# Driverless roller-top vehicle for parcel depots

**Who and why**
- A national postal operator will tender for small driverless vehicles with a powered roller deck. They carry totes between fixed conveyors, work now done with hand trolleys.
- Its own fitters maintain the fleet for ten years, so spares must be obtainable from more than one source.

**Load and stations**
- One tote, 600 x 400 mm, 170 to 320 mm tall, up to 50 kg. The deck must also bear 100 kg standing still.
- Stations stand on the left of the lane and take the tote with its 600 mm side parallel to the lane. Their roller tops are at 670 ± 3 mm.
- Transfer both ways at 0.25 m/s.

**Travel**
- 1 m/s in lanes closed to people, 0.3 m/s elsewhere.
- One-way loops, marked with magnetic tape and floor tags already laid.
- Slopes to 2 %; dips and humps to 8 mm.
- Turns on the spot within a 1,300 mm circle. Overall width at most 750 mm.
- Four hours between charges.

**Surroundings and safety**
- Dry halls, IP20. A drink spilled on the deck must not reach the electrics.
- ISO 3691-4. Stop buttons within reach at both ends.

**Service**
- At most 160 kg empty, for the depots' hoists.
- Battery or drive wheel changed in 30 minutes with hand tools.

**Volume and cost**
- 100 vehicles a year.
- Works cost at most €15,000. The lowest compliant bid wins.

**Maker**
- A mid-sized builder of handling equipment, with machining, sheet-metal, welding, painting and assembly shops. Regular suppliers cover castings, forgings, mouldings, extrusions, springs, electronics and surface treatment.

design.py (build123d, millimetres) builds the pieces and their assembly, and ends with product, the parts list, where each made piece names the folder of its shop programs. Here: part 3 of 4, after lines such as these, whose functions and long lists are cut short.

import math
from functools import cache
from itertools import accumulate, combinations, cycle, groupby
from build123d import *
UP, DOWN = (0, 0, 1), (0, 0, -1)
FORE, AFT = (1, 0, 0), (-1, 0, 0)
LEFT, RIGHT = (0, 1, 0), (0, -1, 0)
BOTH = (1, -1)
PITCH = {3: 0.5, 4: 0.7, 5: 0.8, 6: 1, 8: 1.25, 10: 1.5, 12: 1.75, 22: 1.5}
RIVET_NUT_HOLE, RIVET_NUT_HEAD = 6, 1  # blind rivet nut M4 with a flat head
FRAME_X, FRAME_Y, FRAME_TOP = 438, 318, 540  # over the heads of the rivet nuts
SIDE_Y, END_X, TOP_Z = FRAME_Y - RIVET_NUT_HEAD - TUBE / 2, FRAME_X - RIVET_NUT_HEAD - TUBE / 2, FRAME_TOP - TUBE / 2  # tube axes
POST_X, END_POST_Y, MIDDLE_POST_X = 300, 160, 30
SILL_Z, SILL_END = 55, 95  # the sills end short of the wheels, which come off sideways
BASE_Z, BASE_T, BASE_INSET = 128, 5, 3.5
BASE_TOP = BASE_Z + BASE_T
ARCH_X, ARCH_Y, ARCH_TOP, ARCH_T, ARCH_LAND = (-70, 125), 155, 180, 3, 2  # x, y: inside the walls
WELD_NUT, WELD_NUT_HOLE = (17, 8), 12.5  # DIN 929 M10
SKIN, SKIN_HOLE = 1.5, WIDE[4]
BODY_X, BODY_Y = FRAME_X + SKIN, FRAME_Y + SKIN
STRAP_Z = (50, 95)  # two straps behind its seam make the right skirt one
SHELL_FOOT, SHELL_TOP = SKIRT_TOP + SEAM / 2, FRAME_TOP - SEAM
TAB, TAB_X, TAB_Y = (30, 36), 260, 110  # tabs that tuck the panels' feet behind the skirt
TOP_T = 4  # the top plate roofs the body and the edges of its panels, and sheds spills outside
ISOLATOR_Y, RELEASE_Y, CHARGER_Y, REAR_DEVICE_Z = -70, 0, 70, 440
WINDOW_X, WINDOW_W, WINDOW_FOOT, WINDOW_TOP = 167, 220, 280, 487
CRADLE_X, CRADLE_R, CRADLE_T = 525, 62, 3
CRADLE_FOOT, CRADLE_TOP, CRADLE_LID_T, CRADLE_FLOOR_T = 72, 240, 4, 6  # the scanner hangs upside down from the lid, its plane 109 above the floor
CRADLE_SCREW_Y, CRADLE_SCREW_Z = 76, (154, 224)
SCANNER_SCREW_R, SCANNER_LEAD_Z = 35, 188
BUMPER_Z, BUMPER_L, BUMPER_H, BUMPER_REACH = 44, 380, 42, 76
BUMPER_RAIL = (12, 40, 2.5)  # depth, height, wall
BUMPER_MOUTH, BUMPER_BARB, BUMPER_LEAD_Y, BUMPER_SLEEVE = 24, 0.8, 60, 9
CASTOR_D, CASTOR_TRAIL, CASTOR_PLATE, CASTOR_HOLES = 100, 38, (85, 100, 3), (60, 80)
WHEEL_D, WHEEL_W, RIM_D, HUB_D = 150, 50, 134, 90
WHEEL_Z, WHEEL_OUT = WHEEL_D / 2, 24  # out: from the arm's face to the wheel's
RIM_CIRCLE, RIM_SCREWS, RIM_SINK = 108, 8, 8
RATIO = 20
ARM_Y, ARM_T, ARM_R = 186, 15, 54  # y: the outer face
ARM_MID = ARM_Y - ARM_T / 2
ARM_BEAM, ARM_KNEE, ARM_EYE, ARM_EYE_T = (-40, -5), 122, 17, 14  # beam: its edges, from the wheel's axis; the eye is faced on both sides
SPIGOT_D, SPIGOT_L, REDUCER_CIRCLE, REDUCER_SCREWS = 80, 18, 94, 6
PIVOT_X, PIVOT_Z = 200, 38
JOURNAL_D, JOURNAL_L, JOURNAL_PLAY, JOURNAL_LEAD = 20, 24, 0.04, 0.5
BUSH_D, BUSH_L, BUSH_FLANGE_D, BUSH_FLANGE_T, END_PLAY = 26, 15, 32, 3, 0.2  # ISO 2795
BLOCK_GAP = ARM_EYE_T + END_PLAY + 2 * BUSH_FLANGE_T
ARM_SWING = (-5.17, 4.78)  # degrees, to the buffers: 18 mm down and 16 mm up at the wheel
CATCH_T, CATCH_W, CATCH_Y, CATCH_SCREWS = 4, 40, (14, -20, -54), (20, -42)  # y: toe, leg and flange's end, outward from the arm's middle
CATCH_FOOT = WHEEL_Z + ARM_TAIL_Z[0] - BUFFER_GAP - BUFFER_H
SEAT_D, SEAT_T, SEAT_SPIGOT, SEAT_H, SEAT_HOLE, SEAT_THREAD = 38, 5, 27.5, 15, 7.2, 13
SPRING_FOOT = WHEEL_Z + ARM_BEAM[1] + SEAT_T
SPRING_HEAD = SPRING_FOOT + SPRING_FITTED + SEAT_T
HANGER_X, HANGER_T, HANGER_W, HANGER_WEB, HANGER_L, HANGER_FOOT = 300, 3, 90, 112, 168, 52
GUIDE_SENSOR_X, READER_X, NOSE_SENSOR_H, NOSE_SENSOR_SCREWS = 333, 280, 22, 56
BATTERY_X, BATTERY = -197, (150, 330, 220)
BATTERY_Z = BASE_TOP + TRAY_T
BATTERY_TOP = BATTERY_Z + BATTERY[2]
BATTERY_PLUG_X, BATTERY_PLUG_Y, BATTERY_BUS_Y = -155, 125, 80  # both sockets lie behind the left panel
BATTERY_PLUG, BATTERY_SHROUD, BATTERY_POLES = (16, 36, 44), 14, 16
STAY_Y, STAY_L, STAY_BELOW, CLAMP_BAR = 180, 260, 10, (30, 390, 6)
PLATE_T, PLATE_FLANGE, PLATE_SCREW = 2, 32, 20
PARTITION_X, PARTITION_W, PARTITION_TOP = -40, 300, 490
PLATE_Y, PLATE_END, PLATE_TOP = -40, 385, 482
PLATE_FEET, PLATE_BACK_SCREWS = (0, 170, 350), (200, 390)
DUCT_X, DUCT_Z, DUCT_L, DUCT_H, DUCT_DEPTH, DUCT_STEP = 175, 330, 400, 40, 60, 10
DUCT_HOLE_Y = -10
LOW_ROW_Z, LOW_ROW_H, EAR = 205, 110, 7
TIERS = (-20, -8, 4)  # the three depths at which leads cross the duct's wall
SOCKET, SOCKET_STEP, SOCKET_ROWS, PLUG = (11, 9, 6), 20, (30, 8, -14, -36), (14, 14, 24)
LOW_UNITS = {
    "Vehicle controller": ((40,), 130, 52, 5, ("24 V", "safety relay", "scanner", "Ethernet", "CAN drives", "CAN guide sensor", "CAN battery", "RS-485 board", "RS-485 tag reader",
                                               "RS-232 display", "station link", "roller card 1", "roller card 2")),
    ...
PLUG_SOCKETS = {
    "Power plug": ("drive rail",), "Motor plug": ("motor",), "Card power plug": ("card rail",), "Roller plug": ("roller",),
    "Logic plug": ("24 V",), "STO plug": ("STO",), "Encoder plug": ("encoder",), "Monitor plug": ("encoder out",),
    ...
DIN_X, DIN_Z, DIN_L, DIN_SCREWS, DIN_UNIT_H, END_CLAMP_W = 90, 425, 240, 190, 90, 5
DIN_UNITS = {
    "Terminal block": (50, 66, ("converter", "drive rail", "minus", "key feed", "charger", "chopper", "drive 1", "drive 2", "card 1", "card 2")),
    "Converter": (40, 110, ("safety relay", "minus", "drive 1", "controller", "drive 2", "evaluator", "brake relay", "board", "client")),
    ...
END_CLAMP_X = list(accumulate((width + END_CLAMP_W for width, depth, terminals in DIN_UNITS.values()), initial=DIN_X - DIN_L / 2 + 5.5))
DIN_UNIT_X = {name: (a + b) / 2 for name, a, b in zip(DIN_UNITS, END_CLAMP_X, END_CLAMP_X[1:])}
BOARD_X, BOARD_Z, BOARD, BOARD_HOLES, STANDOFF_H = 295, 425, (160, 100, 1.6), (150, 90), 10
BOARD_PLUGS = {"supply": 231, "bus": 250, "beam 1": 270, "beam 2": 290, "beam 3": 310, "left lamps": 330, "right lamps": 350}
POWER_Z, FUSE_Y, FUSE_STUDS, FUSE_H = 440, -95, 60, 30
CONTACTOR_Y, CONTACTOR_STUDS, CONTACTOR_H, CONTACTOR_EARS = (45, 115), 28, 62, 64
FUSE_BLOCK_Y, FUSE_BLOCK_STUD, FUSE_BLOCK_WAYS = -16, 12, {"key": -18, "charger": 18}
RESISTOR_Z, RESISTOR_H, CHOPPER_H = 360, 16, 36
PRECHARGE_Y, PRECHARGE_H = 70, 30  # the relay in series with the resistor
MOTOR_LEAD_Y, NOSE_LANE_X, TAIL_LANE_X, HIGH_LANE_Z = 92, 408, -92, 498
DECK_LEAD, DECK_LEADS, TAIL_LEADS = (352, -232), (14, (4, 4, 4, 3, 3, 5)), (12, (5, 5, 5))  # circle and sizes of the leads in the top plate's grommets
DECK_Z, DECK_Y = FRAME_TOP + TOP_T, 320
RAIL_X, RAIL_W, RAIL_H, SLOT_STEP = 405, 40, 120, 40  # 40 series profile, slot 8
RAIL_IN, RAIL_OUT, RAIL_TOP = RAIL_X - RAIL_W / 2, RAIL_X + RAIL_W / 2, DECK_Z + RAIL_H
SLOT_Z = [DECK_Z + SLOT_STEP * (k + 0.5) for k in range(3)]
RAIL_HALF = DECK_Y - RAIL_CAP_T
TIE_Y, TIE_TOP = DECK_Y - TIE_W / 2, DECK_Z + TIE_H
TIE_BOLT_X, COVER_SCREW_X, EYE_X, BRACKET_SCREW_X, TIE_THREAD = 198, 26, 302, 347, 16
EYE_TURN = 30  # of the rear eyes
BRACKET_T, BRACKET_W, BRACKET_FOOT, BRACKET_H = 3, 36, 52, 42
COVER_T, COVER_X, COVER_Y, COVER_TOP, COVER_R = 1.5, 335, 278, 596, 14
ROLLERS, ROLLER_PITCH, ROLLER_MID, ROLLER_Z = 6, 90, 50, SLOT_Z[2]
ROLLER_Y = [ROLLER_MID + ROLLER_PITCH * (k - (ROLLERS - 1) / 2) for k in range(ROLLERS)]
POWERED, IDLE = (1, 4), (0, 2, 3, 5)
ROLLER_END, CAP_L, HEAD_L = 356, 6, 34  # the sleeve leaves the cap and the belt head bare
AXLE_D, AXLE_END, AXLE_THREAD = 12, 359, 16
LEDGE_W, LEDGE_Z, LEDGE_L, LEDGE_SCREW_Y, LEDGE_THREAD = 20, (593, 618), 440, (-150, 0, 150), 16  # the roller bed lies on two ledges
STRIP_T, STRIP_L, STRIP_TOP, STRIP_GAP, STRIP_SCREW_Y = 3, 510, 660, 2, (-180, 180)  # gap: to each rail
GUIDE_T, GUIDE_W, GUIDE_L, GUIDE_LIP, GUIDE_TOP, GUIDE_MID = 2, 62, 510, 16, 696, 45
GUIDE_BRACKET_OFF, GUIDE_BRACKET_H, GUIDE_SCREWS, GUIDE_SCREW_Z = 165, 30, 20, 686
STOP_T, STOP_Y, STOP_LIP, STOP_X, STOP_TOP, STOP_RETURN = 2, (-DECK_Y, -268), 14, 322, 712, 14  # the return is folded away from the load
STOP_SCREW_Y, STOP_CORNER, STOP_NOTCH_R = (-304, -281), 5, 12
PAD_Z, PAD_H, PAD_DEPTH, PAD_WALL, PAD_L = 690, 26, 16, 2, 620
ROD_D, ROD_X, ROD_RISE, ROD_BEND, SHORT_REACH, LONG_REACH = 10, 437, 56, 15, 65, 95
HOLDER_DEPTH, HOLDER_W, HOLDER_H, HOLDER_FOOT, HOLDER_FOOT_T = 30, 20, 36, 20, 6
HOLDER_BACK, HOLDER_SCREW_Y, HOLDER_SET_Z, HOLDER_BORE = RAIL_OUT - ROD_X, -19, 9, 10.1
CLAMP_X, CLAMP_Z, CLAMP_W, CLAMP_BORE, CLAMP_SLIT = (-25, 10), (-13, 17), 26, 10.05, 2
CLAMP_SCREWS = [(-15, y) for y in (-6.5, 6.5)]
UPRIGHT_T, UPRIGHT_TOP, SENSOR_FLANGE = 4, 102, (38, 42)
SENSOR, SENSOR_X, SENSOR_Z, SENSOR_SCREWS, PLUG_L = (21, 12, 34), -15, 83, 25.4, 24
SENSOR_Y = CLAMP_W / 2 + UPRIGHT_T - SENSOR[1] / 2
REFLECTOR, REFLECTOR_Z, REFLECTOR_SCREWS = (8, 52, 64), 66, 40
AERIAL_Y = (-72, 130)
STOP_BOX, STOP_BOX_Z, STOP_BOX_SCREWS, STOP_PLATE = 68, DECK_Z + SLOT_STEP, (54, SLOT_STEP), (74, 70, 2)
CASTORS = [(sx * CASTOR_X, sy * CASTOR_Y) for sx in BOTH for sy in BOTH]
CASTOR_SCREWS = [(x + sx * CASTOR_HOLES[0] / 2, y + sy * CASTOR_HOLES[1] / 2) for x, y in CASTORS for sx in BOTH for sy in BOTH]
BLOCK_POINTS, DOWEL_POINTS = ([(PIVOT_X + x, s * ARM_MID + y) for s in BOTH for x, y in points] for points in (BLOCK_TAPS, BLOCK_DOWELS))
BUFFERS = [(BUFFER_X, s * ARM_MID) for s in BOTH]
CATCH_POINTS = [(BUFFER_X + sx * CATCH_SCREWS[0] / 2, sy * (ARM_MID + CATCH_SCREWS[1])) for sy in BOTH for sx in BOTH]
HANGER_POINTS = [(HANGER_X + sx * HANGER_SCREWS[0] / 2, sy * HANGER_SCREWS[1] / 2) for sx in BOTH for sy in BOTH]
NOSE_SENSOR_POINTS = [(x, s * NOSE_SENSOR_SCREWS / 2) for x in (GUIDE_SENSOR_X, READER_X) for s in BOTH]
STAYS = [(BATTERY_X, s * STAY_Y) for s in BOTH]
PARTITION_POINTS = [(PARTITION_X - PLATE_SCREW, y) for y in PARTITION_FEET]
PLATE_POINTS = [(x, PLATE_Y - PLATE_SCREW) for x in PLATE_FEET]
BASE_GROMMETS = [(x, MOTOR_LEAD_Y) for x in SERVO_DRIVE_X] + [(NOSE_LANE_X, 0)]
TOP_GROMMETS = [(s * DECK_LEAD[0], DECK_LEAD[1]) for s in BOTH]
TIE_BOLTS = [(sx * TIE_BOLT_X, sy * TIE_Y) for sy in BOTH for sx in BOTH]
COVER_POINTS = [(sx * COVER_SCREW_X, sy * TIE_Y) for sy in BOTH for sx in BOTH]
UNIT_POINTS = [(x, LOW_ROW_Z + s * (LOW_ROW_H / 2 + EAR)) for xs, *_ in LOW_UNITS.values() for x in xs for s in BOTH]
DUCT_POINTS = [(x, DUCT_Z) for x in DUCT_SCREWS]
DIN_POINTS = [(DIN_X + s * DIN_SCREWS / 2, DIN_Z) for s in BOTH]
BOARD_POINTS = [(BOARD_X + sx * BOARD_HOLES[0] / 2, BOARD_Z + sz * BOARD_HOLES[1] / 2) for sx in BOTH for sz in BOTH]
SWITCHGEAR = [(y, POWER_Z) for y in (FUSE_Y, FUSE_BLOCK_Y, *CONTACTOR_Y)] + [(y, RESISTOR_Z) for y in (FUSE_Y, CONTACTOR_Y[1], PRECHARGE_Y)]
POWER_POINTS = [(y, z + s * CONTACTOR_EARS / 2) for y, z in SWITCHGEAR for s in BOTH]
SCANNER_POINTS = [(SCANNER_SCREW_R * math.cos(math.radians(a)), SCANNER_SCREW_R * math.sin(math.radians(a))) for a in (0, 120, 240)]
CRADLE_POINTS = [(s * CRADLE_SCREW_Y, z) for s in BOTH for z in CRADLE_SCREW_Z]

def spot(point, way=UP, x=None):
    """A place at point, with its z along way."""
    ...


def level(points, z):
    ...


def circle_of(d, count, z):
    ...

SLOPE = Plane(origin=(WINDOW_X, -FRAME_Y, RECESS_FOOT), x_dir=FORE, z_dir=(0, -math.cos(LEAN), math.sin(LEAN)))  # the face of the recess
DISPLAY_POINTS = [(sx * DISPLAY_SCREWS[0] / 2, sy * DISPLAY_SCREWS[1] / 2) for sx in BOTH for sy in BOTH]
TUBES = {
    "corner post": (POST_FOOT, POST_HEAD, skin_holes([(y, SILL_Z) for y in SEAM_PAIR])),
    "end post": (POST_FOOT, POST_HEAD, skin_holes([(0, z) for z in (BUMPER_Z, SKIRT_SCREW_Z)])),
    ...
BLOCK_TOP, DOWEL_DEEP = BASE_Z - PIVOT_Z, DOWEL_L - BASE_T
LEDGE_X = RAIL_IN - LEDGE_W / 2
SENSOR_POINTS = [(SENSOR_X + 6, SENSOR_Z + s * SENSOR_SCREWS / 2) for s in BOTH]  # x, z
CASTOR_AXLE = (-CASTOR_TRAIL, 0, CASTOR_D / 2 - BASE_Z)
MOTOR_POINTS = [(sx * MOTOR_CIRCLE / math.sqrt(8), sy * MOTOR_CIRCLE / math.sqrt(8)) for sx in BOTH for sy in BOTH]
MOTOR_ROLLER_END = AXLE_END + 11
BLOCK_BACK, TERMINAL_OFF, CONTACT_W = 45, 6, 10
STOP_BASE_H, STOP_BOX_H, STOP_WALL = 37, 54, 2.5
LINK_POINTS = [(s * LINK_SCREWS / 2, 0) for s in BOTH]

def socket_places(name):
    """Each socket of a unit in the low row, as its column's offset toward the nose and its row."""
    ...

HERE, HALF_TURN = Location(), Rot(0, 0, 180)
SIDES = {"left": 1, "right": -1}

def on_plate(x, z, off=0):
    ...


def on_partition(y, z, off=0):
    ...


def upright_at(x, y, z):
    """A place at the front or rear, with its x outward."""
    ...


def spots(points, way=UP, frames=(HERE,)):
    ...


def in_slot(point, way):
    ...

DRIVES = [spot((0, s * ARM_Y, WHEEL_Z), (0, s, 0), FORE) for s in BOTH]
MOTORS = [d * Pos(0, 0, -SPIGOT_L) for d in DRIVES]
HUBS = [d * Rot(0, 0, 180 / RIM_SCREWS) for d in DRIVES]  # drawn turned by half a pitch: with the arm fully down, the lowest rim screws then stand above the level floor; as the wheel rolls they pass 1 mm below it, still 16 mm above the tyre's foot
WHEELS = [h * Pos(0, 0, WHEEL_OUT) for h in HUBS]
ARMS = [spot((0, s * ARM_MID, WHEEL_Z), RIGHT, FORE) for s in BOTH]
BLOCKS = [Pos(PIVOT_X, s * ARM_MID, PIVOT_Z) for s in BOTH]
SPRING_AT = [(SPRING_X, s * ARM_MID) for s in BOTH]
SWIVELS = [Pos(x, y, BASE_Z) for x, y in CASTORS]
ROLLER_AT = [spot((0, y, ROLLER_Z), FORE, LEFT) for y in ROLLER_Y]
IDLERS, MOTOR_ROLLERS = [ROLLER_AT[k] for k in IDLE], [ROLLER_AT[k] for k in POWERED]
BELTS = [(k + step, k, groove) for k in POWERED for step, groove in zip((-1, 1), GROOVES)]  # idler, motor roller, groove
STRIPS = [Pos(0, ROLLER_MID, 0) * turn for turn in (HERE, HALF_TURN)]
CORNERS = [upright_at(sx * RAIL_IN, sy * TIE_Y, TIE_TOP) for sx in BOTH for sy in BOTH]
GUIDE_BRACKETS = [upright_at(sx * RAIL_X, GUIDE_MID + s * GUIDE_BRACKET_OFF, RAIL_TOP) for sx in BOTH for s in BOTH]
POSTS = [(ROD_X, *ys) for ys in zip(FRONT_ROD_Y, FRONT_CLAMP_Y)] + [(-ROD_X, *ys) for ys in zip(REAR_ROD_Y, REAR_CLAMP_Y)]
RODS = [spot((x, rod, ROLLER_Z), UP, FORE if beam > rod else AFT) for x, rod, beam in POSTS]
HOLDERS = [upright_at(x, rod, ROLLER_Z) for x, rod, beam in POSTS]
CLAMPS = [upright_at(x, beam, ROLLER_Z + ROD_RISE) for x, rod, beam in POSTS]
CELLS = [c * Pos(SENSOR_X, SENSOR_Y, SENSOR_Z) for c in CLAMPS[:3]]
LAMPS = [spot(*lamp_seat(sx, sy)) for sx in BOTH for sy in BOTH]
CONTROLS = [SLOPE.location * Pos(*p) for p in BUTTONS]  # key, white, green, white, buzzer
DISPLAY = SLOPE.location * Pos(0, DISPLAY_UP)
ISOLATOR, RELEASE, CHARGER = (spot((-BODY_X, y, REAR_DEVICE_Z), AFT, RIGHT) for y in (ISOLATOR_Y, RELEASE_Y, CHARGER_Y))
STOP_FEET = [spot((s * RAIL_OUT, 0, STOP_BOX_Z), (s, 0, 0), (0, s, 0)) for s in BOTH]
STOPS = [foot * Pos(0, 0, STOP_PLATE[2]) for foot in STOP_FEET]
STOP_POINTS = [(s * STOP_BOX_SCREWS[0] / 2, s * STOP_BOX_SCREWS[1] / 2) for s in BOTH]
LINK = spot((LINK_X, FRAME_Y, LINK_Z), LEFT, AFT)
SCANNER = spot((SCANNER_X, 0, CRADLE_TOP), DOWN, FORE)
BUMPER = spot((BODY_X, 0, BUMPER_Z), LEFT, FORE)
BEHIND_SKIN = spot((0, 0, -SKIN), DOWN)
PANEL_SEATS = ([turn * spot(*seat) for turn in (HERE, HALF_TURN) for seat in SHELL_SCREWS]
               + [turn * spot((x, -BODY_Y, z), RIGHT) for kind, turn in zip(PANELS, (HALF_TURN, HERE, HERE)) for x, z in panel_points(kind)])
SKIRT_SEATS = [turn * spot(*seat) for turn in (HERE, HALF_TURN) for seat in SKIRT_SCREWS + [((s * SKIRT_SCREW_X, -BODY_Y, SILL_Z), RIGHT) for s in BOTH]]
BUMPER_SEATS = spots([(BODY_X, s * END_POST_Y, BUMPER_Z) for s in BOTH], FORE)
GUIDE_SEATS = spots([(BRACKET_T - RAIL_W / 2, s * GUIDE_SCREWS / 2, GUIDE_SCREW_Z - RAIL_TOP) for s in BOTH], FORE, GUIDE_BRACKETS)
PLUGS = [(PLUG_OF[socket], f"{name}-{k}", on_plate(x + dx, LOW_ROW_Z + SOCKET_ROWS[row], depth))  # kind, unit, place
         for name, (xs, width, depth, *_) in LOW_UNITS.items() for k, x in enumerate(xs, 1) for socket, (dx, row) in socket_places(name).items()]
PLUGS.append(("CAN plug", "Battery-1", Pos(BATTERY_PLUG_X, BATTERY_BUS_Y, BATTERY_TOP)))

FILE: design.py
def slot_seats(sx):
    """The M6 slot nuts of one rail, as (point on its face, way)."""
    top = [*STOP_SCREW_Y, *(GUIDE_MID + s * GUIDE_BRACKET_OFF for s in BOTH), *(AERIAL_Y if sx > 0 else ())]
    inner = [TIE_Y, -TIE_Y, *(ROLLER_MID + y for y in LEDGE_SCREW_Y)]
    outer = [rod + sx * HOLDER_SCREW_Y for x, rod, beam in POSTS if x * sx > 0]
    return ([((sx * RAIL_X, y, RAIL_TOP), UP) for y in top] + [((sx * RAIL_IN, y, SLOT_Z[1]), (-sx, 0, 0)) for y in inner]
            + [((sx * RAIL_OUT, y, SLOT_Z[2]), (sx, 0, 0)) for y in outer])


at = {
    "Base plate": [HERE], "Left arch": [HERE], "Right arch": [HERE], "Arch nut": spots(level(SPRING_AT, ARCH_TOP)),
    "Corner post": [spot((sx * POST_X, sy * SIDE_Y, 0), UP, (0, sy, 0)) for sy in BOTH for sx in BOTH],
    "End post": [upright_at(sx * END_X, sy * END_POST_Y, 0) for sx in BOTH for sy in BOTH],
    "Middle post": [spot((MIDDLE_POST_X, -SIDE_Y, 0), UP, RIGHT)],
    "Sill": [spot((0, sy * SIDE_Y, SILL_Z), (sx, 0, 0), (0, sy, 0)) for sy in BOTH for sx in BOTH],
    "Side tube": [spot((0, s * SIDE_Y, TOP_Z), FORE, (0, s, 0)) for s in BOTH],
    "End tube": [spot((s * END_X, 0, TOP_Z), LEFT, (s, 0, 0)) for s in BOTH],
    "Cross tube": [spot((s * POST_X, 0, TOP_Z), LEFT, UP) for s in BOTH],
    "Stub": [spot((0, sy * END_POST_Y, TOP_Z), (sx, 0, 0), DOWN) for sx in BOTH for sy in BOTH],
    "Deck bush": spots(level(TIE_BOLTS, FRAME_TOP)),
    "Nose bar": [Pos(FRAME_X, 0, z) for z in CRADLE_SCREW_Z],
    "Battery tray": [Pos(BATTERY_X, 0, BASE_TOP)], "Weld nut": spots(level(STAYS, BASE_Z), DOWN),
    "Rivet nut": [seat * Pos(0, 0, -SKIN - RIVET_NUT_HEAD) for seat in PANEL_SEATS + SKIRT_SEATS + BUMPER_SEATS],
    "Base grommet": spots(level(BASE_GROMMETS, BASE_TOP)),
    "Castor plate": SWIVELS, "Castor fork": SWIVELS, "Castor wheel": spots([CASTOR_AXLE], LEFT, SWIVELS),
    "Castor screw": spots(level(CASTOR_SCREWS, BASE_Z - CASTOR_PLATE[2]), DOWN), "Castor nut": spots(level(CASTOR_SCREWS, BASE_TOP)),
    "Buffer": spots(level(BUFFERS, BASE_Z), DOWN) + spots(level(BUFFERS, CATCH_FOOT)),
    "Arm catch": [Pos(x, y) * turn for (x, y), turn in zip(BUFFERS, (HERE, HALF_TURN))], "Catch screw": spots(level(CATCH_POINTS, BASE_Z - CATCH_T), DOWN),
    "Sensor hanger": [HERE],
    "Guide sensor": [Pos(GUIDE_SENSOR_X, 0, HANGER_FOOT)], "Tag reader": [Pos(READER_X, 0, HANGER_FOOT)],
    "Nose sensor screw": spots(level(NOSE_SENSOR_POINTS, HANGER_FOOT + HANGER_T)),
    "Hanger screw": spots(level(HANGER_POINTS, BASE_Z - HANGER_T), DOWN),
    "Swing arm": ARMS, "Pivot sleeve": [b * spot((0, s * ARM_EYE_T / 2, 0), (0, s, 0)) for b in BLOCKS for s in BOTH],
    **{name: [b * spot((0, way * s * (ARM_EYE_T / 2 + JOURNAL_L), 0), (0, way * s, 0)) for b, s in zip(BLOCKS, BOTH)] for name, way in (("Pivot pin", -1), ("Pivot nut", 1))},
    "Pivot block": BLOCKS, "Pivot bush": [b * spot((0, s * BLOCK_GAP / 2, 0), (0, -s, 0)) for b in BLOCKS for s in BOTH],
    "Block dowel": spots(level(DOWEL_POINTS, BASE_Z - DOWEL_DEEP)),
    "Block screw": spots(level(BLOCK_POINTS, BASE_TOP)),
    "Reducer housing": DRIVES, "Reducer input": DRIVES, "Reducer hub": HUBS,
    "Reducer bearing": [d * Pos(0, 0, z) for d in DRIVES for z in (16, 44)],
    "Reducer screw": spots(circle_of(REDUCER_CIRCLE, REDUCER_SCREWS, -ARM_T), DOWN, DRIVES),
    "Servo case": MOTORS, "Servo rotor": MOTORS, "Servo screw": spots(level(MOTOR_POINTS, -8), DOWN, MOTORS),
    "Wheel rim": WHEELS, "Tyre": WHEELS, "Rim screw": spots(circle_of(RIM_CIRCLE, RIM_SCREWS, WHEEL_W - RIM_SINK), UP, WHEELS),
    "Spring seat": spots(level(SPRING_AT, SPRING_FOOT - SEAT_T)) + spots(level(SPRING_AT, SPRING_HEAD), DOWN),
    "Lower seat screw": spots(level(SPRING_AT, SPRING_FOOT - SEAT_T + SEAT_H)),
    "Spring": spots(level(SPRING_AT, SPRING_FOOT)),
    "Preload screw": spots(level(SPRING_AT, SPRING_HEAD)), "Preload nut": spots(level(SPRING_AT, ARCH_TOP + WELD_NUT[1])),
    "Battery plug": [Pos(BATTERY_PLUG_X, BATTERY_PLUG_Y, BATTERY_TOP)],
    "Battery": [Pos(BATTERY_X, 0, BATTERY_Z)], "Battery stay": spots(level(STAYS, BASE_Z - STAY_BELOW + STAY_L)),
    "Stay foot nut": spots(level(STAYS, BASE_TOP)),
    "Clamp bar": [Pos(BATTERY_X, 0, BATTERY_TOP)], "Stay nut": spots(level(STAYS, BATTERY_TOP + CLAMP_BAR[2])),
    "Partition": [HERE], "Partition grommet": [spot((PARTITION_X, DUCT_HOLE_Y, DUCT_Z), FORE)],
    **{name: [on_partition(*p) for p in points] for name, points in (
        ("Fuse", SWITCHGEAR[:1]), ("Fuse block", SWITCHGEAR[1:2]), ("Contactor", SWITCHGEAR[2:4]), ("Brake chopper", SWITCHGEAR[4:5]),
        ("Precharge resistor", SWITCHGEAR[5:6]), ("Precharge relay", SWITCHGEAR[6:]))},
    "Switchgear screw": [on_partition(y, z, 3) for y, z in POWER_POINTS],
    "Partition nut": spots([(PARTITION_X, y, z) for y, z in POWER_POINTS], FORE) + [on_partition(PLATE_Y - PLATE_SCREW, z) for z in PLATE_BACK_SCREWS],
    "Electrical plate": [HERE], "Edge trim": [Pos(PLATE_END, PLATE_Y - PLATE_T / 2, PLATE_TOP)],
    "Plate nut": spots([(x, PLATE_Y - PLATE_T, z) for x, z in UNIT_POINTS + DUCT_POINTS + DIN_POINTS], RIGHT),
    "Plate screw": spots(level(PARTITION_POINTS + PLATE_POINTS, BASE_TOP + PLATE_T)),
    "Flange screw": spots([(PARTITION_X + PLATE_T, PLATE_Y - PLATE_SCREW, z) for z in PLATE_BACK_SCREWS], FORE),
    **{name: [on_plate(x, LOW_ROW_Z) for x in xs] for name, (xs, *_) in LOW_UNITS.items()},
    **{name: [place for kind, host, place in PLUGS if kind == name] for name in PLUG_SOCKETS},
    "Cable duct": [on_plate(DUCT_X, DUCT_Z)], "Duct lid": [on_plate(DUCT_X, DUCT_Z)], "Mounting rail": [on_plate(DIN_X, DIN_Z)],
    "Unit screw": [on_plate(x, z, off) for points, off in ((UNIT_POINTS, 3), (DUCT_POINTS, 2), (DIN_POINTS, 1)) for x, z in points],
    **{name: [on_plate(x, DIN_Z)] for name, x in DIN_UNIT_X.items()}, "End clamp": [on_plate(x, DIN_Z) for x in END_CLAMP_X],
    "Standoff": [on_plate(x, z, -PLATE_T) for x, z in BOARD_POINTS], "Interface board": [on_plate(BOARD_X, BOARD_Z, STANDOFF_H)],
    "Board screw": [on_plate(x, z, STANDOFF_H + BOARD[2]) for x, z in BOARD_POINTS],
    "Top plate": [HERE], "Top grommet": [Pos(*TOP_GROMMETS[0], DECK_Z)], "Tail grommet": [Pos(*TOP_GROMMETS[1], DECK_Z)],
    "Front rail": [spot((RAIL_X, 0, SLOT_Z[1]), RIGHT, FORE)], "Rear rail": [spot((-RAIL_X, 0, SLOT_Z[1]), RIGHT, FORE)],
    "Rail cap": [spot((sx * RAIL_X, sy * RAIL_HALF, SLOT_Z[1]), (0, sy, 0), FORE) for sx in BOTH for sy in BOTH],
    "Slot nut": [in_slot(*seat) for sx in BOTH for seat in slot_seats(sx)],
    "Small slot nut": [in_slot((s * RAIL_OUT, s * y, STOP_BOX_Z + z), (s, 0, 0)) for s in BOTH for y, z in STOP_POINTS],
    "Cross tie": [Pos(0, s * TIE_Y, TIE_TOP) for s in BOTH], "Corner bracket": CORNERS,
    "Bracket foot screw": spots([(BRACKET_SCREW_X - RAIL_IN, 0, BRACKET_T)], UP, CORNERS),

    "Bracket rail screw": spots([(-BRACKET_T, 0, SLOT_Z[1] - TIE_TOP)], AFT, CORNERS),
    "Deck cover": [HERE], "Cover screw": spots(level(COVER_POINTS, TIE_TOP + COVER_T)),
    "Tie bolt": spots(level(TIE_BOLTS, TIE_TOP + COVER_T)),
    "Lifting eye": [Pos(sx * EYE_X, sy * TIE_Y, TIE_TOP) * Rot(0, 0, sy * EYE_TURN * (sx < 0)) for sx in BOTH for sy in BOTH],
    "Bed ledge": STRIPS, "Ledge screw": spots([(RAIL_IN - LEDGE_W, y, SLOT_Z[1]) for y in LEDGE_SCREW_Y], AFT, STRIPS),
    "Axle strip": STRIPS, "Strip screw": spots([(LEDGE_X, y, LEDGE_Z[1] + STRIP_T) for y in STRIP_SCREW_Y], UP, STRIPS),
    "Roller tube": IDLERS, "Roller axle": IDLERS,
    "Axle screw": [r * spot((0, 0, s * (AXLE_END + STRIP_T)), (0, 0, s)) for r in IDLERS for s in BOTH],
    "Roller motor": MOTOR_ROLLERS, "Roller drum": MOTOR_ROLLERS,
    "Shaft nut": [r * spot((0, 0, s * (AXLE_END + STRIP_T)), (0, 0, s)) for r in MOTOR_ROLLERS for s in BOTH],
    "Belt": [ROLLER_AT[min(idler, motor)] * Pos(0, 0, ROLLER_END - groove) for idler, motor, groove in BELTS],
    "Load guide": [upright_at(s * (RAIL_IN - GUIDE_W / 2), GUIDE_MID, GUIDE_TOP) for s in BOTH], "Guide bracket": GUIDE_BRACKETS,
    "Guide screw": GUIDE_SEATS, "Guide nut": [seat * spot((0, 0, -BRACKET_T - GUIDE_T), DOWN) for seat in GUIDE_SEATS],
    "Guide foot screw": spots([(0, 0, BRACKET_T)], UP, GUIDE_BRACKETS),
    "Load stop": [HERE], "Load buffer": [Pos(0, STOP_Y[1], PAD_Z)],
    "Load stop screw": spots([(s * RAIL_X, y, RAIL_TOP + STOP_T) for s in BOTH for y in STOP_SCREW_Y]),
    "Rod holder": HOLDERS, "Holder screw": spots([(HOLDER_BACK + HOLDER_FOOT_T, HOLDER_SCREW_Y, 0)], FORE, HOLDERS),
    "Set screw": spots([(ROD_D / 2 + 12, 0, s * HOLDER_SET_Z) for s in BOTH], FORE, HOLDERS),
    "Short rod": RODS[:2], "Long rod": RODS[2:],
    "Rod clamp": CLAMPS, "Pinch screw": spots(level(CLAMP_SCREWS, CLAMP_Z[1] + UPRIGHT_T), UP, CLAMPS),
    "Sensor bracket": CLAMPS[:3], "Photocell": CELLS, "Photocell lamp": CELLS, "Photocell plug": CELLS,
    "Photocell screw": spots([(x, SENSOR_Y - SENSOR[1] / 2, z) for x, z in SENSOR_POINTS], RIGHT, CLAMPS[:3]),
    "Reflector bracket": CLAMPS[3:], "Reflector": [c * spot((CLAMP_X[1] - UPRIGHT_T, 0, REFLECTOR_Z), AFT, RIGHT) for c in CLAMPS[3:]],
    "Reflector screw": spots([(CLAMP_X[1], 0, REFLECTOR_Z + s * REFLECTOR_SCREWS / 2) for s in BOTH], FORE, CLAMPS[3:]),
    "Disc aerial": [Pos(RAIL_X, AERIAL_Y[0], RAIL_TOP)], "Cone aerial": [Pos(RAIL_X, AERIAL_Y[1], RAIL_TOP)],
    "Stop plate": STOP_FEET, "Stop box": STOPS, "Stop lid": STOPS, "Stop collar": STOPS, "Stop button": STOPS,
    "Lead sleeve": [p * Pos(0, 0, STOP_WALL) for p in STOPS], "Stop box screw": spots(level(STOP_POINTS, STOP_WALL), UP, STOPS),
    "Front skirt": [HERE], "Rear skirt": [HALF_TURN], "Side skirt": [HALF_TURN], "Right skirt": [HERE], "Control skirt": [HERE],
    "Skirt strap": [spot((MIDDLE_POST_X, -FRAME_Y, z), LEFT, UP) for z in STRAP_Z], "Skirt screw": SKIRT_SEATS,
    "Bumper rail": [BUMPER], "Bumper screw": [seat * Pos(0, 0, BUMPER_RAIL[2]) for seat in BUMPER_SEATS],
    "Bumper sleeve": [spot((BODY_X + BUMPER_RAIL[2], BUMPER_LEAD_Y, BUMPER_Z), FORE)],
    "Safety edge": [BUMPER], "Edge cap": [spot((BODY_X, s * BUMPER_L / 2, BUMPER_Z), (0, s, 0), FORE) for s in BOTH],
    "Front shell": [HERE], "Rear shell": [HALF_TURN], "Left panel": [HALF_TURN], "Right panel": [HERE], "Control panel": [HERE],
    "Panel tab": [turn * spot((FRAME_X, s * TAB_Y, SHELL_FOOT), AFT, LEFT) for turn in (HERE, HALF_TURN) for s in BOTH]
    + [turn * spot((s * TAB_X, -FRAME_Y, SHELL_FOOT), LEFT, FORE) for turn in (HERE, HALF_TURN) for s in BOTH],
    "Panel screw": PANEL_SEATS, "Station link": [LINK], "Link screw": spots(level(LINK_POINTS, SKIN), UP, [LINK]),
    "Lamp base": LAMPS, "Lamp lens": LAMPS, "Lamp nut": [p * BEHIND_SKIN for p in LAMPS],
    "Isolator": [ISOLATOR], "Isolator nut": [ISOLATOR], "Isolator knob": [ISOLATOR], "Charge socket": [CHARGER], "Socket nut": [CHARGER * BEHIND_SKIN],
    "Release bezel": [RELEASE], "Release button": [RELEASE], "Release contacts": [RELEASE], "Release nut": [RELEASE * BEHIND_SKIN],
    "Cradle wall": [HERE], "Cradle floor": [HERE], "Cradle lid": [HERE], "Scanner grommet": [spot((BODY_X, 0, SCANNER_LEAD_Z), FORE)],
    "Cradle screw": spots([(BODY_X + CRADLE_T, y, z) for y, z in CRADLE_POINTS], FORE),
    "Scanner base": [SCANNER], "Scanner housing": [SCANNER], "Scanner hood": [SCANNER],
    "Scanner screw": spots(level(SCANNER_POINTS, -CRADLE_LID_T), DOWN, [SCANNER]),
    "Recess back": [HERE], "Recess cheek": [Pos(WINDOW_X + s * (WINDOW_W + SKIN) / 2, -FRAME_Y, 0) for s in BOTH],
    "Display case": [DISPLAY], "Display keys": [DISPLAY], "Display screen": [DISPLAY], "Display screw": spots(level(DISPLAY_POINTS, -SKIN), DOWN, [DISPLAY]),
    "Key switch": CONTROLS[:1], "Key": CONTROLS[:1], "Key contacts": CONTROLS[:1], "Buzzer": CONTROLS[4:],
    "Button bezel": CONTROLS[1:4], "White button": CONTROLS[1:4:2], "Green button": CONTROLS[2:3], "Button contacts": CONTROLS[1:4],
    "Control nut": [c * BEHIND_SKIN for c in CONTROLS],
}


def placed(name, piece):
    return [place * piece for place in at[name]]


# ---------------------------------------------------------------- materials and bought units

S235, S355, DC01, DX51D = "mild steel S235", "structural steel S355", "steel DC01", "galvanised steel DX51D"
FREE_CUTTING, STAINLESS = "free-cutting steel 11SMnPb30", "stainless steel 304"
AL5052, AL6061, AL6063 = "aluminium 5052-H32", "aluminium 6061-T6", "aluminium 6063-T6"
BODY_PAINT, SKIRT_PAINT, FRAME_PAINT = "#cfcfc9 paint", "#173a78 paint", "dark grey paint"
ZINC, YELLOW_ZINC = "zinc steel", "#b39a52 zinc"

CASTOR = "swivel castor 128 high, polyurethane wheel 100 x 32, holes 60 x 80, 150 kg"
SERVO = "brushless servo motor 60 mm, 24 V 200 W, 3000 rpm, 0.64 N m, with spring-applied brake 0.64 N m, 24 V 7 W, and safety encoder"
REDUCER = f"planetary wheel hub reducer {RATIO}:1, 40 N m, 300 kg"
WHEEL = "hub wheel 150 x 50, cast polyurethane 92 Shore A bonded to an aluminium rim, bore 90, 8 holes on 108, 250 kg"
MOTOR_ROLLER = "motor roller 50 x 712, brushless 24 V 40 W, planetary gear 30:1, spring-applied holding brake 6 N m, two grooves, PVC sleeve"
IDLER = "conveyor roller 50 x 712, steel tube, sealed ball bearings, two grooves, PVC sleeve, 12 mm axle tapped M8, 80 kg"
PHOTOCELL = "retro-reflective photoelectric sensor, PNP, 24 V 0.7 W, with M8 plug"
LASER = "safety laser scanner, 3 m protective field, warning field, 4 field sets, 2 OSSD, 24 V 8 W"
STOP_STATION = "emergency stop station 68 x 68, 38 mm head, 2 NC"
EDGE = "safety contact edge 42 x 64, 380 long, 8.2 kohm, with clip foot and end caps"
LAMP = "LED dome signal lamp 50 mm, amber, 24 V 1 W"
TERMINAL = "text display with keys, RS-232, 24 V 4 W"
PUSH_BUTTON = "industrial push button 22 mm, momentary, 2 NO and 1 NC"
KEY_SWITCH = "key-operated switch 22 mm, on and off, 1 NO, 24 V 10 A, with its key"
RELEASE_BUTTON = "industrial push button 22 mm, recessed in a full guard, momentary, 1 NO and 1 NC"
BATTERY_SWITCH = "battery isolator switch 48 V 100 A"
DUCT = "slotted cable duct 40 x 60, 400 long, with lid"


def made(folder, material, finish):
    return {"folder": folder, "material": material, "finish": finish}


def unit(name, material, finish, grams, threads=()):
    return {"bought": name, "material": material, "finish": finish, "grams": grams, **({"threads": threads} if threads else {})}


def male(d, z0, z1):
    return [{"male": True, "d": d, "pitch": PITCH[d], "from": [0, 0, z0], "to": [0, 0, z1]}]


def tapped(d, points, length):
    return [{"male": False, "d": d, "pitch": PITCH[d], "from": [x, y, z], "to": [x, y, z + length]} for x, y, z in points]


def grommet(hole, bore, t, grams):
    return {**unit(f"rubber grommet for a {hole} mm hole, {hole} x {bore}, {t} mm panel", "rubber", "black rubber", grams), "flexible": True}


def sealing_grommet(leads):
    return {**unit(f"split sealing grommet for a 30 mm hole, {len(leads[1])} leads, {TOP_T} mm panel, IP54", "rubber", "black rubber", 9), "flexible": True}


def collar_screw(d, length, grams):
    return unit(f"button head screw with collar, ISO 7380-2, M{d} x {length}", "steel", ZINC, grams, male(d, 0, -length))


RING_NUT = unit("ring nut M22 x 1.5 for panel devices", "PA6", "black plastic", 2.5, tapped(22, [(0, 0, 0)], 5))


# ---------------------------------------------------------------- bodies, joins and order


def every(*names, share=(0, 1)):
    """The copies of these pieces; share = (k, n) gives the k-th of n equal lots of each."""
    k, n = share
    return [f"{name}-{i + 1}" for name in names for i in range(len(at[name]) * k // n, len(at[name]) * (k + 1) // n)]


def rounded(vector):
    return [round(v, 4) + 0.0 for v in vector]


def put(copies, way, travel):
    return [{"put": copies, "from": rounded(way), "travel": travel}]


def fit(copies, travel):
    """Each copy goes in along its own z; those that come the same way share a step."""
    ways = {}
    for copy in copies:
        name, _, number = copy.rpartition("-")
        ways.setdefault(tuple(rounded(Plane(at[name][int(number) - 1]).z_dir)), []).append(copy)
    return [step for way, some in ways.items() for step in put(some, way, travel)]


def group(name, first, steps, way, travel):
    """A group built on the bench from its first copies, and then put in."""
    return [{"group": name, "steps": [{"put": first}, *steps]}, *put([f"@{name}"], way, travel)]


def joined(how, firsts, seconds):
    return [[a, b, how] for a, b in zip(firsts, seconds)]


def carriers(copies, tubes):
    """The tube of the chassis in whose wall each copy stands."""
    def holds(tube, point):
        name, _, number = tube.rpartition("-")
        start, end, holes = TUBES[name.lower()]
        return any((at[name][int(number) - 1] * Pos(hole[0])).position == point for hole in holes)

    return [next(tube for tube in tubes if holds(tube, place.position)) for place in copies]


def drive_steps(k, side):
    out, lot = Vector(0, SIDES[side], 0), lambda *names: every(*names, share=(k, 2))
    bushes = [{"put": [bush], "path": [[0, -s * (BUSH_L - BUSH_FLANGE_T + 0.5), 0], [0, 0, -50]]} for bush, s in zip(lot("Pivot bush"), BOTH)]  # drawn into their seats from the gap
    return group(f"{side} drive", lot("Swing arm"), [
        *group(f"{side} pivot", lot("Pivot block"), [*bushes, *fit(lot("Block dowel"), 20)], FORE, 50),
        *fit(lot("Pivot sleeve"), 30), *fit(lot("Pivot pin"), 90), *fit(lot("Pivot nut"), 25),
        *put(lot("Reducer housing", "Reducer input", "Reducer hub", "Reducer bearing"), out, 30), *fit(lot("Reducer screw"), 35),
        *put(lot("Servo case", "Servo rotor"), -out, 40), *fit(lot("Servo screw"), 130),
        *fit([f"Spring seat-{k + 1}"], 20), *fit(lot("Lower seat screw"), 45), *fit(lot("Spring"), 30), *put([f"Spring seat-{k + 3}"], UP, 20)], DOWN, 160)


def wheel_steps(k, side):
    """The arm's catch and the wheel. With the side skirt off and the vehicle jacked up, the wheel comes off the same way."""
    lot = lambda *names: every(*names, share=(k, 2))
    return [*group(f"{side} catch", lot("Arm catch"), fit([f"Buffer-{k + 3}"], 20), DOWN, 130), *fit(lot("Catch screw"), 20),
            *put(lot("Wheel rim", "Tyre"), (0, SIDES[side], 0), 120), *fit(lot("Rim screw"), 60)]


def post_steps(k):
    lot, top = (lambda *names: every(*names, share=(k, 6))), (lambda *names: every(*names, share=(k % 3, 3)))
    x, rod, beam = POSTS[k]
    if x > 0:
        head = [*fit(top("Sensor bracket"), 20), *fit(lot("Pinch screw"), 40), *put(top("Photocell", "Photocell lamp", "Photocell plug"), RIGHT, 30), *fit(top("Photocell screw"), 20)]
    else:
        head = [*fit(top("Reflector bracket"), 20), *fit(lot("Pinch screw"), 40), *fit(top("Reflector"), 20), *fit(top("Reflector screw"), 15)]
    return group(f"post {k + 1}", [every("Short rod", "Long rod")[k]], [*put(lot("Rod clamp"), LEFT if beam > rod else RIGHT, 80), *head], UP, 60)


def rail_steps(name, nuts, k):
    return group(name.lower(), every(name), [*put(nuts, LEFT, 660), *fit(every("Rail cap", share=(k, 2)), 20)], UP, 30)


def lamp_steps(k):
    lamps = [step for j in (2 * k + 1, 2 * k + 2) for step in fit([f"Lamp base-{j}", f"Lamp lens-{j}"], 50)]
    return lamps + fit(every("Lamp nut", share=(k, 2)), 45)


def assembly_order():
    front_nuts = len(slot_seats(1))
    front, rear = (lambda *names: every(*names, share=(0, 2))), (lambda *names: every(*names, share=(1, 2)))
    out, tabs, bus = SLOPE.z_dir, every("Panel tab"), every("CAN plug")[-1]  # bus: the battery's plug
    return [
        # Screws, set screws and plain nuts that go into metal get medium threadlocker.
        # The chassis is welded, drilled, coated, and then gets its rivet nuts.
        {"put": every("Base plate")}, *put(every("Battery tray", "Left arch", "Right arch"), UP, 40), *fit(every("Weld nut", "Arch nut"), 20),
        *put(front("Corner post"), LEFT, 50), *put(rear("Corner post"), RIGHT, 50), *put(front("End post"), FORE, 50), *put(rear("End post"), AFT, 50),
        *put(every("Middle post"), UP, 30), *put(every("Sill"), DOWN, 60),
        *put(every("Side tube", "End tube"), UP, 30), *put(every("Cross tube"), UP, 50), *put(every("Stub", "Deck bush"), UP, 50),
        *put(every("Nose bar"), FORE, 20), *fit(every("Rivet nut"), 20),
        # running gear
        *fit(every("Base grommet"), 20), *put(every("Castor plate", "Castor fork", "Castor wheel"), DOWN, 130), *fit(every("Castor screw"), 130),
        *[{"put": every("Castor nut", share=(k, 2)), "path": [[0, 0, 55], [-s * 150, 0, 0]]} for k, s in enumerate(BOTH)], *fit(front("Buffer"), 20),
        *group("guidance", every("Sensor hanger"), [*put(every("Guide sensor", "Tag reader"), DOWN, 20), *fit(every("Nose sensor screw"), 20)], DOWN, 110), *fit(every("Hanger screw"), 20),
        # The springs go in slack; their screws load them when all else is tight.
        *[step for k, side in enumerate(SIDES) for step in drive_steps(k, side)], *fit(every("Block screw"), 30),
        *[step for k, side in enumerate(SIDES) for step in wheel_steps(k, side)], *fit(every("Preload screw"), 50), *fit(every("Preload nut"), 20),
        # electrics, wired on the bench
        {"group": "control", "steps": [
            {"put": every("Electrical plate")}, *fit(every("Plate nut", "Standoff", "Edge trim"), 20),
            *fit(every(*LOW_UNITS, "Cable duct", "Mounting rail"), 20), *fit(every("Unit screw"), 20),
            *fit(every("Interface board"), 20), *fit(every("Board screw", "Duct lid"), 20)]},
        {"put": ["@control"], "path": [[0, 0, 23], [-850, 0, 0]]}, *fit(every("Plate screw")[3:], 20),
        *group("power", every("Partition"), [*fit(every("Partition nut"), 10), *fit(every("Partition grommet"), 20)], UP, 420), *fit(every("Plate screw")[:3] + every("Flange screw"), 20),
        *fit(every("Fuse", "Fuse block", "Contactor", "Brake chopper", "Precharge resistor", "Precharge relay"), 20), *fit(every("Switchgear screw"), 15),
        *fit(every(*DIN_UNITS), 20), *fit(every("End clamp"), 120),
        # To change the battery, the left panel comes off, its two plugs are pulled, and the clamp bar and the left stay are unscrewed.
        *put(every("Battery"), LEFT, 520),
        *[step for k in (1, 2) for step in group(f"stay {k}", [f"Battery stay-{k}"], put([f"Stay foot nut-{k}"], DOWN, 30), UP, 30)],
        *put(every("Clamp bar"), UP, 40), *fit(every("Stay nut"), 30), *fit([bus, *every("Battery plug")], 40),
        # The plugs of the low row come in from the left, past the corner post.
        {"put": [c for c in every(*PLUG_SOCKETS) if c != bus], "path": [[0, 40, 0], [25, 0, 0], [0, 300, 0]]},
        # deck
        *put(every("Top plate"), UP, 30), *fit(every("Top grommet", "Tail grommet"), 20),
        *rail_steps("Front rail", every("Slot nut")[:front_nuts] + front("Small slot nut"), 0),
        *rail_steps("Rear rail", every("Slot nut")[front_nuts:] + rear("Small slot nut"), 1),
        *put(every("Cross tie"), UP, 130), *put(every("Corner bracket"), UP, 100), *fit(every("Bracket foot screw", "Bracket rail screw"), 25),
        *put(every("Bed ledge"), UP, 80), *fit(every("Ledge screw"), 40),
        *put(every("Deck cover"), UP, 100), *fit(every("Cover screw", "Tie bolt", "Lifting eye"), 90),
        *group("rollers", front("Axle strip"), [
            *put(every("Roller tube", "Roller axle", "Roller motor", "Roller drum"), AFT, 30),
            {"put": every("Belt"), "in_place": "threaded"},  # the endless belts are stretched over the rollers' ends
            *put(rear("Axle strip"), AFT, 30), *fit(every("Axle screw", "Shaft nut"), 25)], UP, 90),
        *fit(every("Strip screw"), 60),
        *[step for k in (0, 1) for step in group(f"guide {k + 1}", [f"Load guide-{k + 1}"], [
            *put(every("Guide bracket", share=(k, 2)), (FORE, AFT)[k], 20), *fit(every("Guide screw", share=(k, 2)), 15),
            *fit(every("Guide nut", share=(k, 2)), 15)], UP, 30)],
        *group("end stop", every("Load stop"), put(every("Load buffer"), LEFT, 20), UP, 30),
        *fit(every("Guide foot screw", "Load stop screw"), 40), *fit(every("Disc aerial", "Cone aerial"), 40),
        *put(front("Rod holder"), FORE, 20), *put(rear("Rod holder"), AFT, 20), *fit(every("Holder screw"), 30),
        *[step for k in range(len(POSTS)) for step in post_steps(k)], *fit(every("Set screw"), 20),
        *fit(every("Stop plate"), 20), *fit(every("Stop box"), 20), *fit(every("Stop box screw", "Lead sleeve"), 90), *fit(every("Stop lid", "Stop collar", "Stop button"), 40),
        # Body. Shells, control panel, right skirt and cradle are coated between their welds and their fittings
        *group("nose", every("Front shell"), [*fit(tabs[:2], 10), *fit(every("Scanner grommet"), 15), *lamp_steps(0)], FORE, 170),
        *group("tail", every("Rear shell"), [
            *fit(tabs[2:4], 10), *lamp_steps(1), *put(every("Isolator"), FORE, 20),
            *fit(every("Isolator nut", "Charge socket", "Release bezel", "Release button"), 30), *fit(every("Isolator knob", "Socket nut", "Release nut"), 25),
            *put(every("Release contacts"), FORE, 20)], AFT, 170),
        *group("controls", every("Control panel"), [
            *fit(tabs[4:5], 10), *put(every("Recess back"), LEFT, 20), *put(every("Recess cheek"), LEFT, 80),
            *put(every("Display case", "Display keys", "Display screen"), out, 100), *fit(every("Display screw"), 15),
            *put(every("Key switch", "Key", "Buzzer", "Button bezel", "White button", "Green button"), out, 70), *fit(every("Control nut"), 50),
            *put(every("Key contacts", "Button contacts"), -out, 20)], RIGHT, 110),
        *group("right side", every("Right panel"), fit(tabs[5:6], 10), RIGHT, 20),
        *group("left side", every("Left panel"), [*fit(tabs[6:], 10), *put(every("Station link"), RIGHT, 20), *fit(every("Link screw"), 15)], LEFT, 50),
        *fit(every("Panel screw"), 15),
        *put(every("Front skirt"), FORE, 170), *put(every("Rear skirt"), AFT, 170), *put(every("Side skirt"), LEFT, 20),
        *group("split skirt", every("Right skirt"), [*fit(every("Skirt strap"), 10), *put(every("Control skirt"), RIGHT, 10)], RIGHT, 20),
        *fit(every("Skirt screw"), 15),
        *group("scanner", every("Cradle wall"), [
            *put(every("Cradle floor"), DOWN, 60), *put(every("Cradle lid"), UP, 20),
            *put(every("Scanner base", "Scanner housing", "Scanner hood"), AFT, 150), *fit(every("Scanner screw"), 50)], FORE, 20), *fit(every("Cradle screw"), 20),
        *put(every("Bumper rail"), FORE, 20), *fit(every("Bumper screw", "Bumper sleeve"), 25), *put(every("Safety edge", "Edge cap"), FORE, 30),
    ]


def moving_parts():
    bodies, joints = {"frame": ["Base plate-1"]}, []

    def hinge(name, on, copies, point, axis, **more):
        bodies[name] = copies
        joints.append({"name": name, "type": "hinge", "on": on, "moves": name, "at": list(point), "axis": list(axis), **more})

    for k, (side, s) in enumerate(SIDES.items()):
        lot = lambda *names: every(*names, share=(k, 2))
        arm = lot("Swing arm", "Pivot sleeve", "Pivot pin", "Pivot nut", "Reducer housing", "Reducer screw", "Servo case", "Servo screw", "Lower seat screw") + [f"Spring seat-{k + 1}"]
        # The spring presses the wheel on the floor; the wheel follows it 16 mm up and 18 mm down.
        hinge(f"{side} arm", "frame", arm, (PIVOT_X, s * ARM_MID, PIVOT_Z), LEFT, range=list(ARM_SWING))
        hinge(f"{side} wheel", f"{side} arm", lot("Reducer hub", "Reducer bearing", "Wheel rim", "Tyre", "Rim screw"), (0, s * (ARM_Y + WHEEL_OUT + WHEEL_W / 2), WHEEL_Z), LEFT)
        hinge(f"{side} rotor", f"{side} arm", lot("Servo rotor", "Reducer input"), (0, s * ARM_MID, WHEEL_Z), LEFT)
    for k, (x, y) in enumerate(CASTORS, 1):
        hinge(f"swivel {k}", "frame", [f"Castor fork-{k}"], (x, y, BASE_Z - 10), UP)
        hinge(f"castor {k}", f"swivel {k}", [f"Castor wheel-{k}"], (x - CASTOR_TRAIL, y, CASTOR_D / 2), LEFT)
    for k, y in enumerate(ROLLER_Y):
        copies = [f"Roller drum-{POWERED.index(k) + 1}" if k in POWERED else f"Roller tube-{IDLE.index(k) + 1}"]
        hinge(f"roller {k + 1}", "frame", copies, (0, y, ROLLER_Z), FORE)
    return bodies, joints


def all_joins():
    twice = lambda copies: [c for c in copies for _ in BOTH]
    welded = ([("Base plate-1", c) for c in every("Corner post", "End post", "Left arch", "Right arch", "Battery tray", "Weld nut")]
              + [("Middle post-1", c) for c in ("Right arch-1", "Side tube-2")] + [*zip(every("Left arch", "Right arch"), every("Arch nut"))]
              + [(a, b) for a in every("Nose bar") for b in every("End post")[:2]]
              + [*zip(every("Sill"), every("Corner post")), *zip(twice(every("Side tube")), every("Corner post")), *zip(twice(every("End tube")), every("End post"))]
              + [(a, b) for a in every("Cross tube") for b in every("Side tube")]
              + [*zip(twice(every("Cross tube")), every("Stub")), *zip(twice(every("End tube")), every("Stub")), *zip(twice(every("Side tube")), every("Deck bush"))]
              + [*zip(twice(every("Front shell", "Rear shell")) + every("Control panel", "Right panel") + twice(every("Left panel")), every("Panel tab"))]
              + [(a, b) for a in every("Right skirt", "Control skirt") for b in every("Skirt strap")]
              + [("Cradle wall-1", c) for c in every("Cradle floor", "Cradle lid")]
              + [("Control panel-1", c) for c in every("Recess back", "Recess cheek")] + [("Recess back-1", c) for c in every("Recess cheek")])
    hosts = [host for name in PLUG_SOCKETS for kind, host, place in PLUGS if kind == name]
    return ([[a, b, "weld"] for a, b in welded]  # MAG stitch welds on the chassis, TIG on cradle and recess, spot welds on tabs and straps
            + joined("press", every("Pivot bush", "Block dowel"), twice(every("Pivot block", "Pivot block")))
            # a rivet nut is upset behind the wall and swells into its hole
            + joined("crimp", every("Rivet nut"), carriers(at["Rivet nut"], every(*[kind.capitalize() for kind in TUBES])))
            + [[c, "Partition-1", "press"] for c in every("Partition nut")] + [[c, "Electrical plate-1", "press"] for c in every("Plate nut", "Standoff")]
            + joined("press", every(*PLUG_SOCKETS, "Battery plug"), hosts + every("Battery"))  # their latches aren't drawn
            + joined("press", every("Rail cap"), twice(every("Front rail", "Rear rail")))
            + joined("press", every("Lead sleeve", "Bumper sleeve"), every("Stop box", "Bumper rail"))
            + joined("press", every("Lamp lens", "Isolator knob"), every("Lamp base", "Isolator"))  # these are held as their makers sell them
            + joined("clamp", every("Rod clamp", "Edge trim"), every("Short rod", "Long rod", "Electrical plate"))
            + [[c, "Mounting rail-1", "snap"] for c in every(*DIN_UNITS, "End clamp")] + [["Safety edge-1", "Bumper rail-1", "snap"]]
            + [["Load buffer-1", "Load stop-1", "glue"]]
            + joined("snap", every("Base grommet", "Top grommet", "Tail grommet", "Partition grommet", "Scanner grommet"),
                     ["Base plate-1"] * 3 + ["Top plate-1"] * 2 + ["Partition-1", "Front shell-1"]))


# ---------------------------------------------------------------- harness

BLACK, RED, BLUE, GREY = "black rubber", "red plastic", "blue plastic", "grey plastic"
ORANGE, YELLOW, GREEN, VIOLET = "orange plastic", "yellow plastic", "green plastic", "#6a4a9c plastic"
BOARD_TIER = PLATE_Y + STANDOFF_H + BOARD[2] + 2.5
CONTACTOR_STUD_X, FUSE_STUD_X = (PARTITION_X - PLATE_T - depth for depth in (CONTACTOR_H, FUSE_H))
CASE_X = PARTITION_X - PLATE_T - 10  # where leads leave the cases on the partition


def lead(d, finish, *corners):
    """A cable along straight runs, with bends of 3.2 diameters at the corners."""
    points = [Vector(corner) for corner, _ in groupby(corners)]
    ways = [(b - a).normalized() for a, b in zip(points, points[1:])]
    through = [(points[0], ways[0])]
    for corner, before, after in zip(points[1:], ways, ways[1:]):
        back = max(3.2 * d * math.tan(math.radians(before.get_angle(after)) / 2), d)
        through += [(corner - before * back, before), (corner + after * back, after)]
    through.append((points[-1], ways[-1]))
    return {"d": d, "finish": finish, "through": [["frame", rounded(p), rounded(w)] for p, w in through]}


# The end of a lead is a list of corners, from its terminal or plug to the duct.
def terminal(name, label):
    width, depth, terminals = DIN_UNITS[name]
    columns = math.ceil(len(terminals) / len(TIERS))
    tier, column = divmod(terminals.index(label), columns)
    x = DUCT_STEP * round(DIN_UNIT_X[name] / DUCT_STEP + column - (columns - 1) / 2)  # over a slot of the duct
    return [(x, TIERS[tier], DIN_Z - DIN_UNIT_H / 2 - drop) for drop in (0, 14)]


def plug_back(name, label, copy):
    xs, width, depth, *_ = LOW_UNITS[name]
    dx, row = socket_places(name)[label]
    return (xs[copy] + dx, PLATE_Y + depth + PLUG[2], LOW_ROW_Z + SOCKET_ROWS[row]), row


def socket(name, label, copy=0):
    """Out of the plug, and up and back over its unit; the lower rows loop round the upper ones."""
    (x, y, z), row = plug_back(name, label, copy)
    out, over = y + 20 + 7 * row, LOW_ROW_Z + LOW_ROW_H / 2 + 8 + 7 * row
    return [(x, y, z), (x, out, z), (x, out, over), (x, TIERS[row], over)]


def board_plug(label):
    return [(BOARD_PLUGS[label], BOARD_TIER, BOARD_Z - BOARD[1] / 2 + 4 - drop) for drop in (0, 14)]


def behind(place, *depths):
    return [(place * Pos(0, 0, -depth)).position for depth in depths]


def ducted(runs):
    """Leads of (diameter, finish, end, end) that lie along the duct; the thin ones lie nearest its walls."""
    lanes = cycle((-3, 1.5, -1.5, 3, 0))
    return [lead(d, finish, *a, *[(*end[-1][:2], DUCT_Z + lane * (6 - d)) for end in (a, b)], *b[::-1]) for (d, finish, a, b), lane in zip(runs, lanes)]


def through_partition(runs):
    """Leads that drop behind the partition and enter the duct side by side through its grommet, the lowest first."""
    lanes = [(TAIL_LANE_X + 6 * j, DUCT_HOLE_Y + 6.2 * (i + j / 2), DUCT_Z + 5.4 * j) for j in range(-2, 3) for i in range(-2, 3) if abs(i + j) <= 2]
    return [lead(d, finish, *a, (x, y, a[-1][2]), (x, y, z), (b[-1][0], y, z), *b[::-1]) for (d, finish, a, b), (x, y, z) in zip(runs, lanes)]

def tail_leads():
    """Battery, switchgear, and all that comes from the rear."""
    (first, second), (under, over) = CONTACTOR_Y, (POWER_Z + s * CONTACTOR_STUDS / 2 for s in (-1, 1))
    stud, lug, foot = CONTACTOR_STUD_X, CONTACTOR_STUD_X + 5, POWER_Z - 24
    plus, minus = ((BATTERY_PLUG_X, BATTERY_PLUG_Y + s * BATTERY_POLES / 2, BATTERY_TOP + BATTERY_PLUG[2]) for s in BOTH)
    bus = (BATTERY_PLUG_X, BATTERY_BUS_Y, BATTERY_TOP + PLUG[2])
    fuse_in, fuse_out = ((FUSE_STUD_X, FUSE_Y + s * FUSE_STUDS / 2, POWER_Z) for s in (-1, 1))
    switch_in, switch_out = ((-FRAME_X + 50, ISOLATOR_Y + s * 15, REAR_DEVICE_Z) for s in (-1, 1))
    feed = (FUSE_STUD_X, FUSE_BLOCK_Y, POWER_Z + FUSE_BLOCK_STUD)
    way = {label: [(CASE_X, FUSE_BLOCK_Y - x, z) for z in (foot, 392)] for label, x in FUSE_BLOCK_WAYS.items()}
    charge_plus, charge_minus, pilot = (behind(CHARGER * Pos(point), 20, 70) for point in circle_of(11, 3, 0))
    release = [behind(RELEASE * Pos(s * CONTACT_W / 2, 0), BLOCK_BACK, 80) for s in BOTH]
    top, bottom = ((lambda y: [(CASE_X, y, RESISTOR_Z + z) for z in (22, 37)]), (lambda y: [(CASE_X, y, RESISTOR_Z - z) for z in (22, 48)]))  # of resistor and precharge relay
    coil = [[(CASE_X, y - 20, foot), (CASE_X, y - 20, z), (TAIL_LANE_X, y - 20, z)] for y, z in zip(CONTACTOR_Y, (376, 370))]
    lamps = [[*behind(lamp, 40, 62), (-250, s * 190, 406), (TAIL_LANE_X, s * 190, 406)] for lamp, s in zip(LAMPS[2:], BOTH)]
    drops = [(TOP_GROMMETS[1][0] + x, TOP_GROMMETS[1][1] + y) for x, y, _ in circle_of(TAIL_LEADS[0], 3, 0)]
    dive = lambda k, z: [(*drops[k], z), (*drops[k], HIGH_LANE_Z), (TAIL_LANE_X, drops[k][1], HIGH_LANE_Z)]
    stop = [behind(STOPS[1], -14)[0], (drops[1][0], 0, STOP_BOX_Z), *dive(1, STOP_BOX_Z)]
    rollers = [[(-MOTOR_ROLLER_END, ROLLER_Y[roller], ROLLER_Z), (lane, ROLLER_Y[roller], ROLLER_Z), (lane, drops[k][1], ROLLER_Z), *dive(k, ROLLER_Z)]
               for roller, k, lane in zip(POWERED, (0, 2), (-RAIL_IN - 1.5, -RAIL_IN - 6.5))]  # these lie in the mouth of the rear rail's top slot
    return [
        lead(6, RED, plus, (*plus[:2], 475), (plus[0], fuse_in[1], 475), (-110, *fuse_in[1:]), fuse_in),
        lead(6, RED, fuse_out, (-200, *fuse_out[1:]), (-300, *switch_in[1:]), switch_in),
        lead(6, RED, switch_out, (-340, *switch_out[1:]), (-170, first, under), (stud, first, under)),
        lead(6, RED, (stud, first, over), (-130, first, over), (-130, second, over), (stud, second, over)),
        lead(5, RED, (lug, first - 4, under), (lug, feed[1] + 26, under), (lug - 10, *feed[1:]), feed),
        lead(5, RED, *way["charger"], (-200, *way["charger"][1][1:]), *charge_plus[::-1]),
        lead(3, RED, (lug, second - 4, over), (lug, PRECHARGE_Y + 8, over), (lug, PRECHARGE_Y + 8, RESISTOR_Z + 37), *top(PRECHARGE_Y + 8)[::-1]),
        lead(3, RED, *bottom(PRECHARGE_Y + 8), *bottom(second - 8)[::-1]),
        lead(3, RED, *top(second + 8), (lug, second, RESISTOR_Z + 37), (lug, second, under - 4)),
        *through_partition([
            (6, RED, [(stud, second, under), (-135, second, under), (-135, 80, 385), (TAIL_LANE_X, 45, 385)], terminal("Terminal block", "drive rail")),
            (6, BLUE, [minus, (*minus[:2], 425), (-135, 30, 400)], terminal("Terminal block", "minus")),
            (5, BLUE, [*charge_minus, (-200, 30, 392)], terminal("Terminal block", "charger")),
            (5, BLACK, stop, terminal("Safety relay", "rear stop")),
            (4, BLACK, [(CASE_X - 8, FUSE_Y + 42 + out, RESISTOR_Z + 12) for out in (0, 15)], terminal("Terminal block", "chopper")),
            *[(4, GREY, lamp, board_plug(f"{side} lamps")) for lamp, side in zip(lamps, SIDES)],
            (3, RED, way["key"], terminal("Terminal block", "key feed")),
            (3, GREY, [*pilot, (-200, 20, 384)], terminal("Safety relay", "charger pilot")),
            *[(3, YELLOW, [*corners, (-200, 8 * k, 378 + 6 * k)], terminal("Safety relay", label)) for k, (corners, label) in enumerate(zip(release, ("release NO", "release NC")))],
            (3, GREY, [*top(PRECHARGE_Y - 8), (TAIL_LANE_X, PRECHARGE_Y - 8, RESISTOR_Z + 37)], terminal("Safety relay", "precharge")),
            *[(3, GREY, corners, terminal("Safety relay", f"contactor {k}")) for k, corners in enumerate(coil, 1)],
            (4, VIOLET, [bus, (*bus[:2], 410)], socket("Vehicle controller", "CAN battery")),
            *[(5, BLACK, corners, socket("Roller card", "roller", k)) for k, corners in enumerate(rollers)]]),
    ]
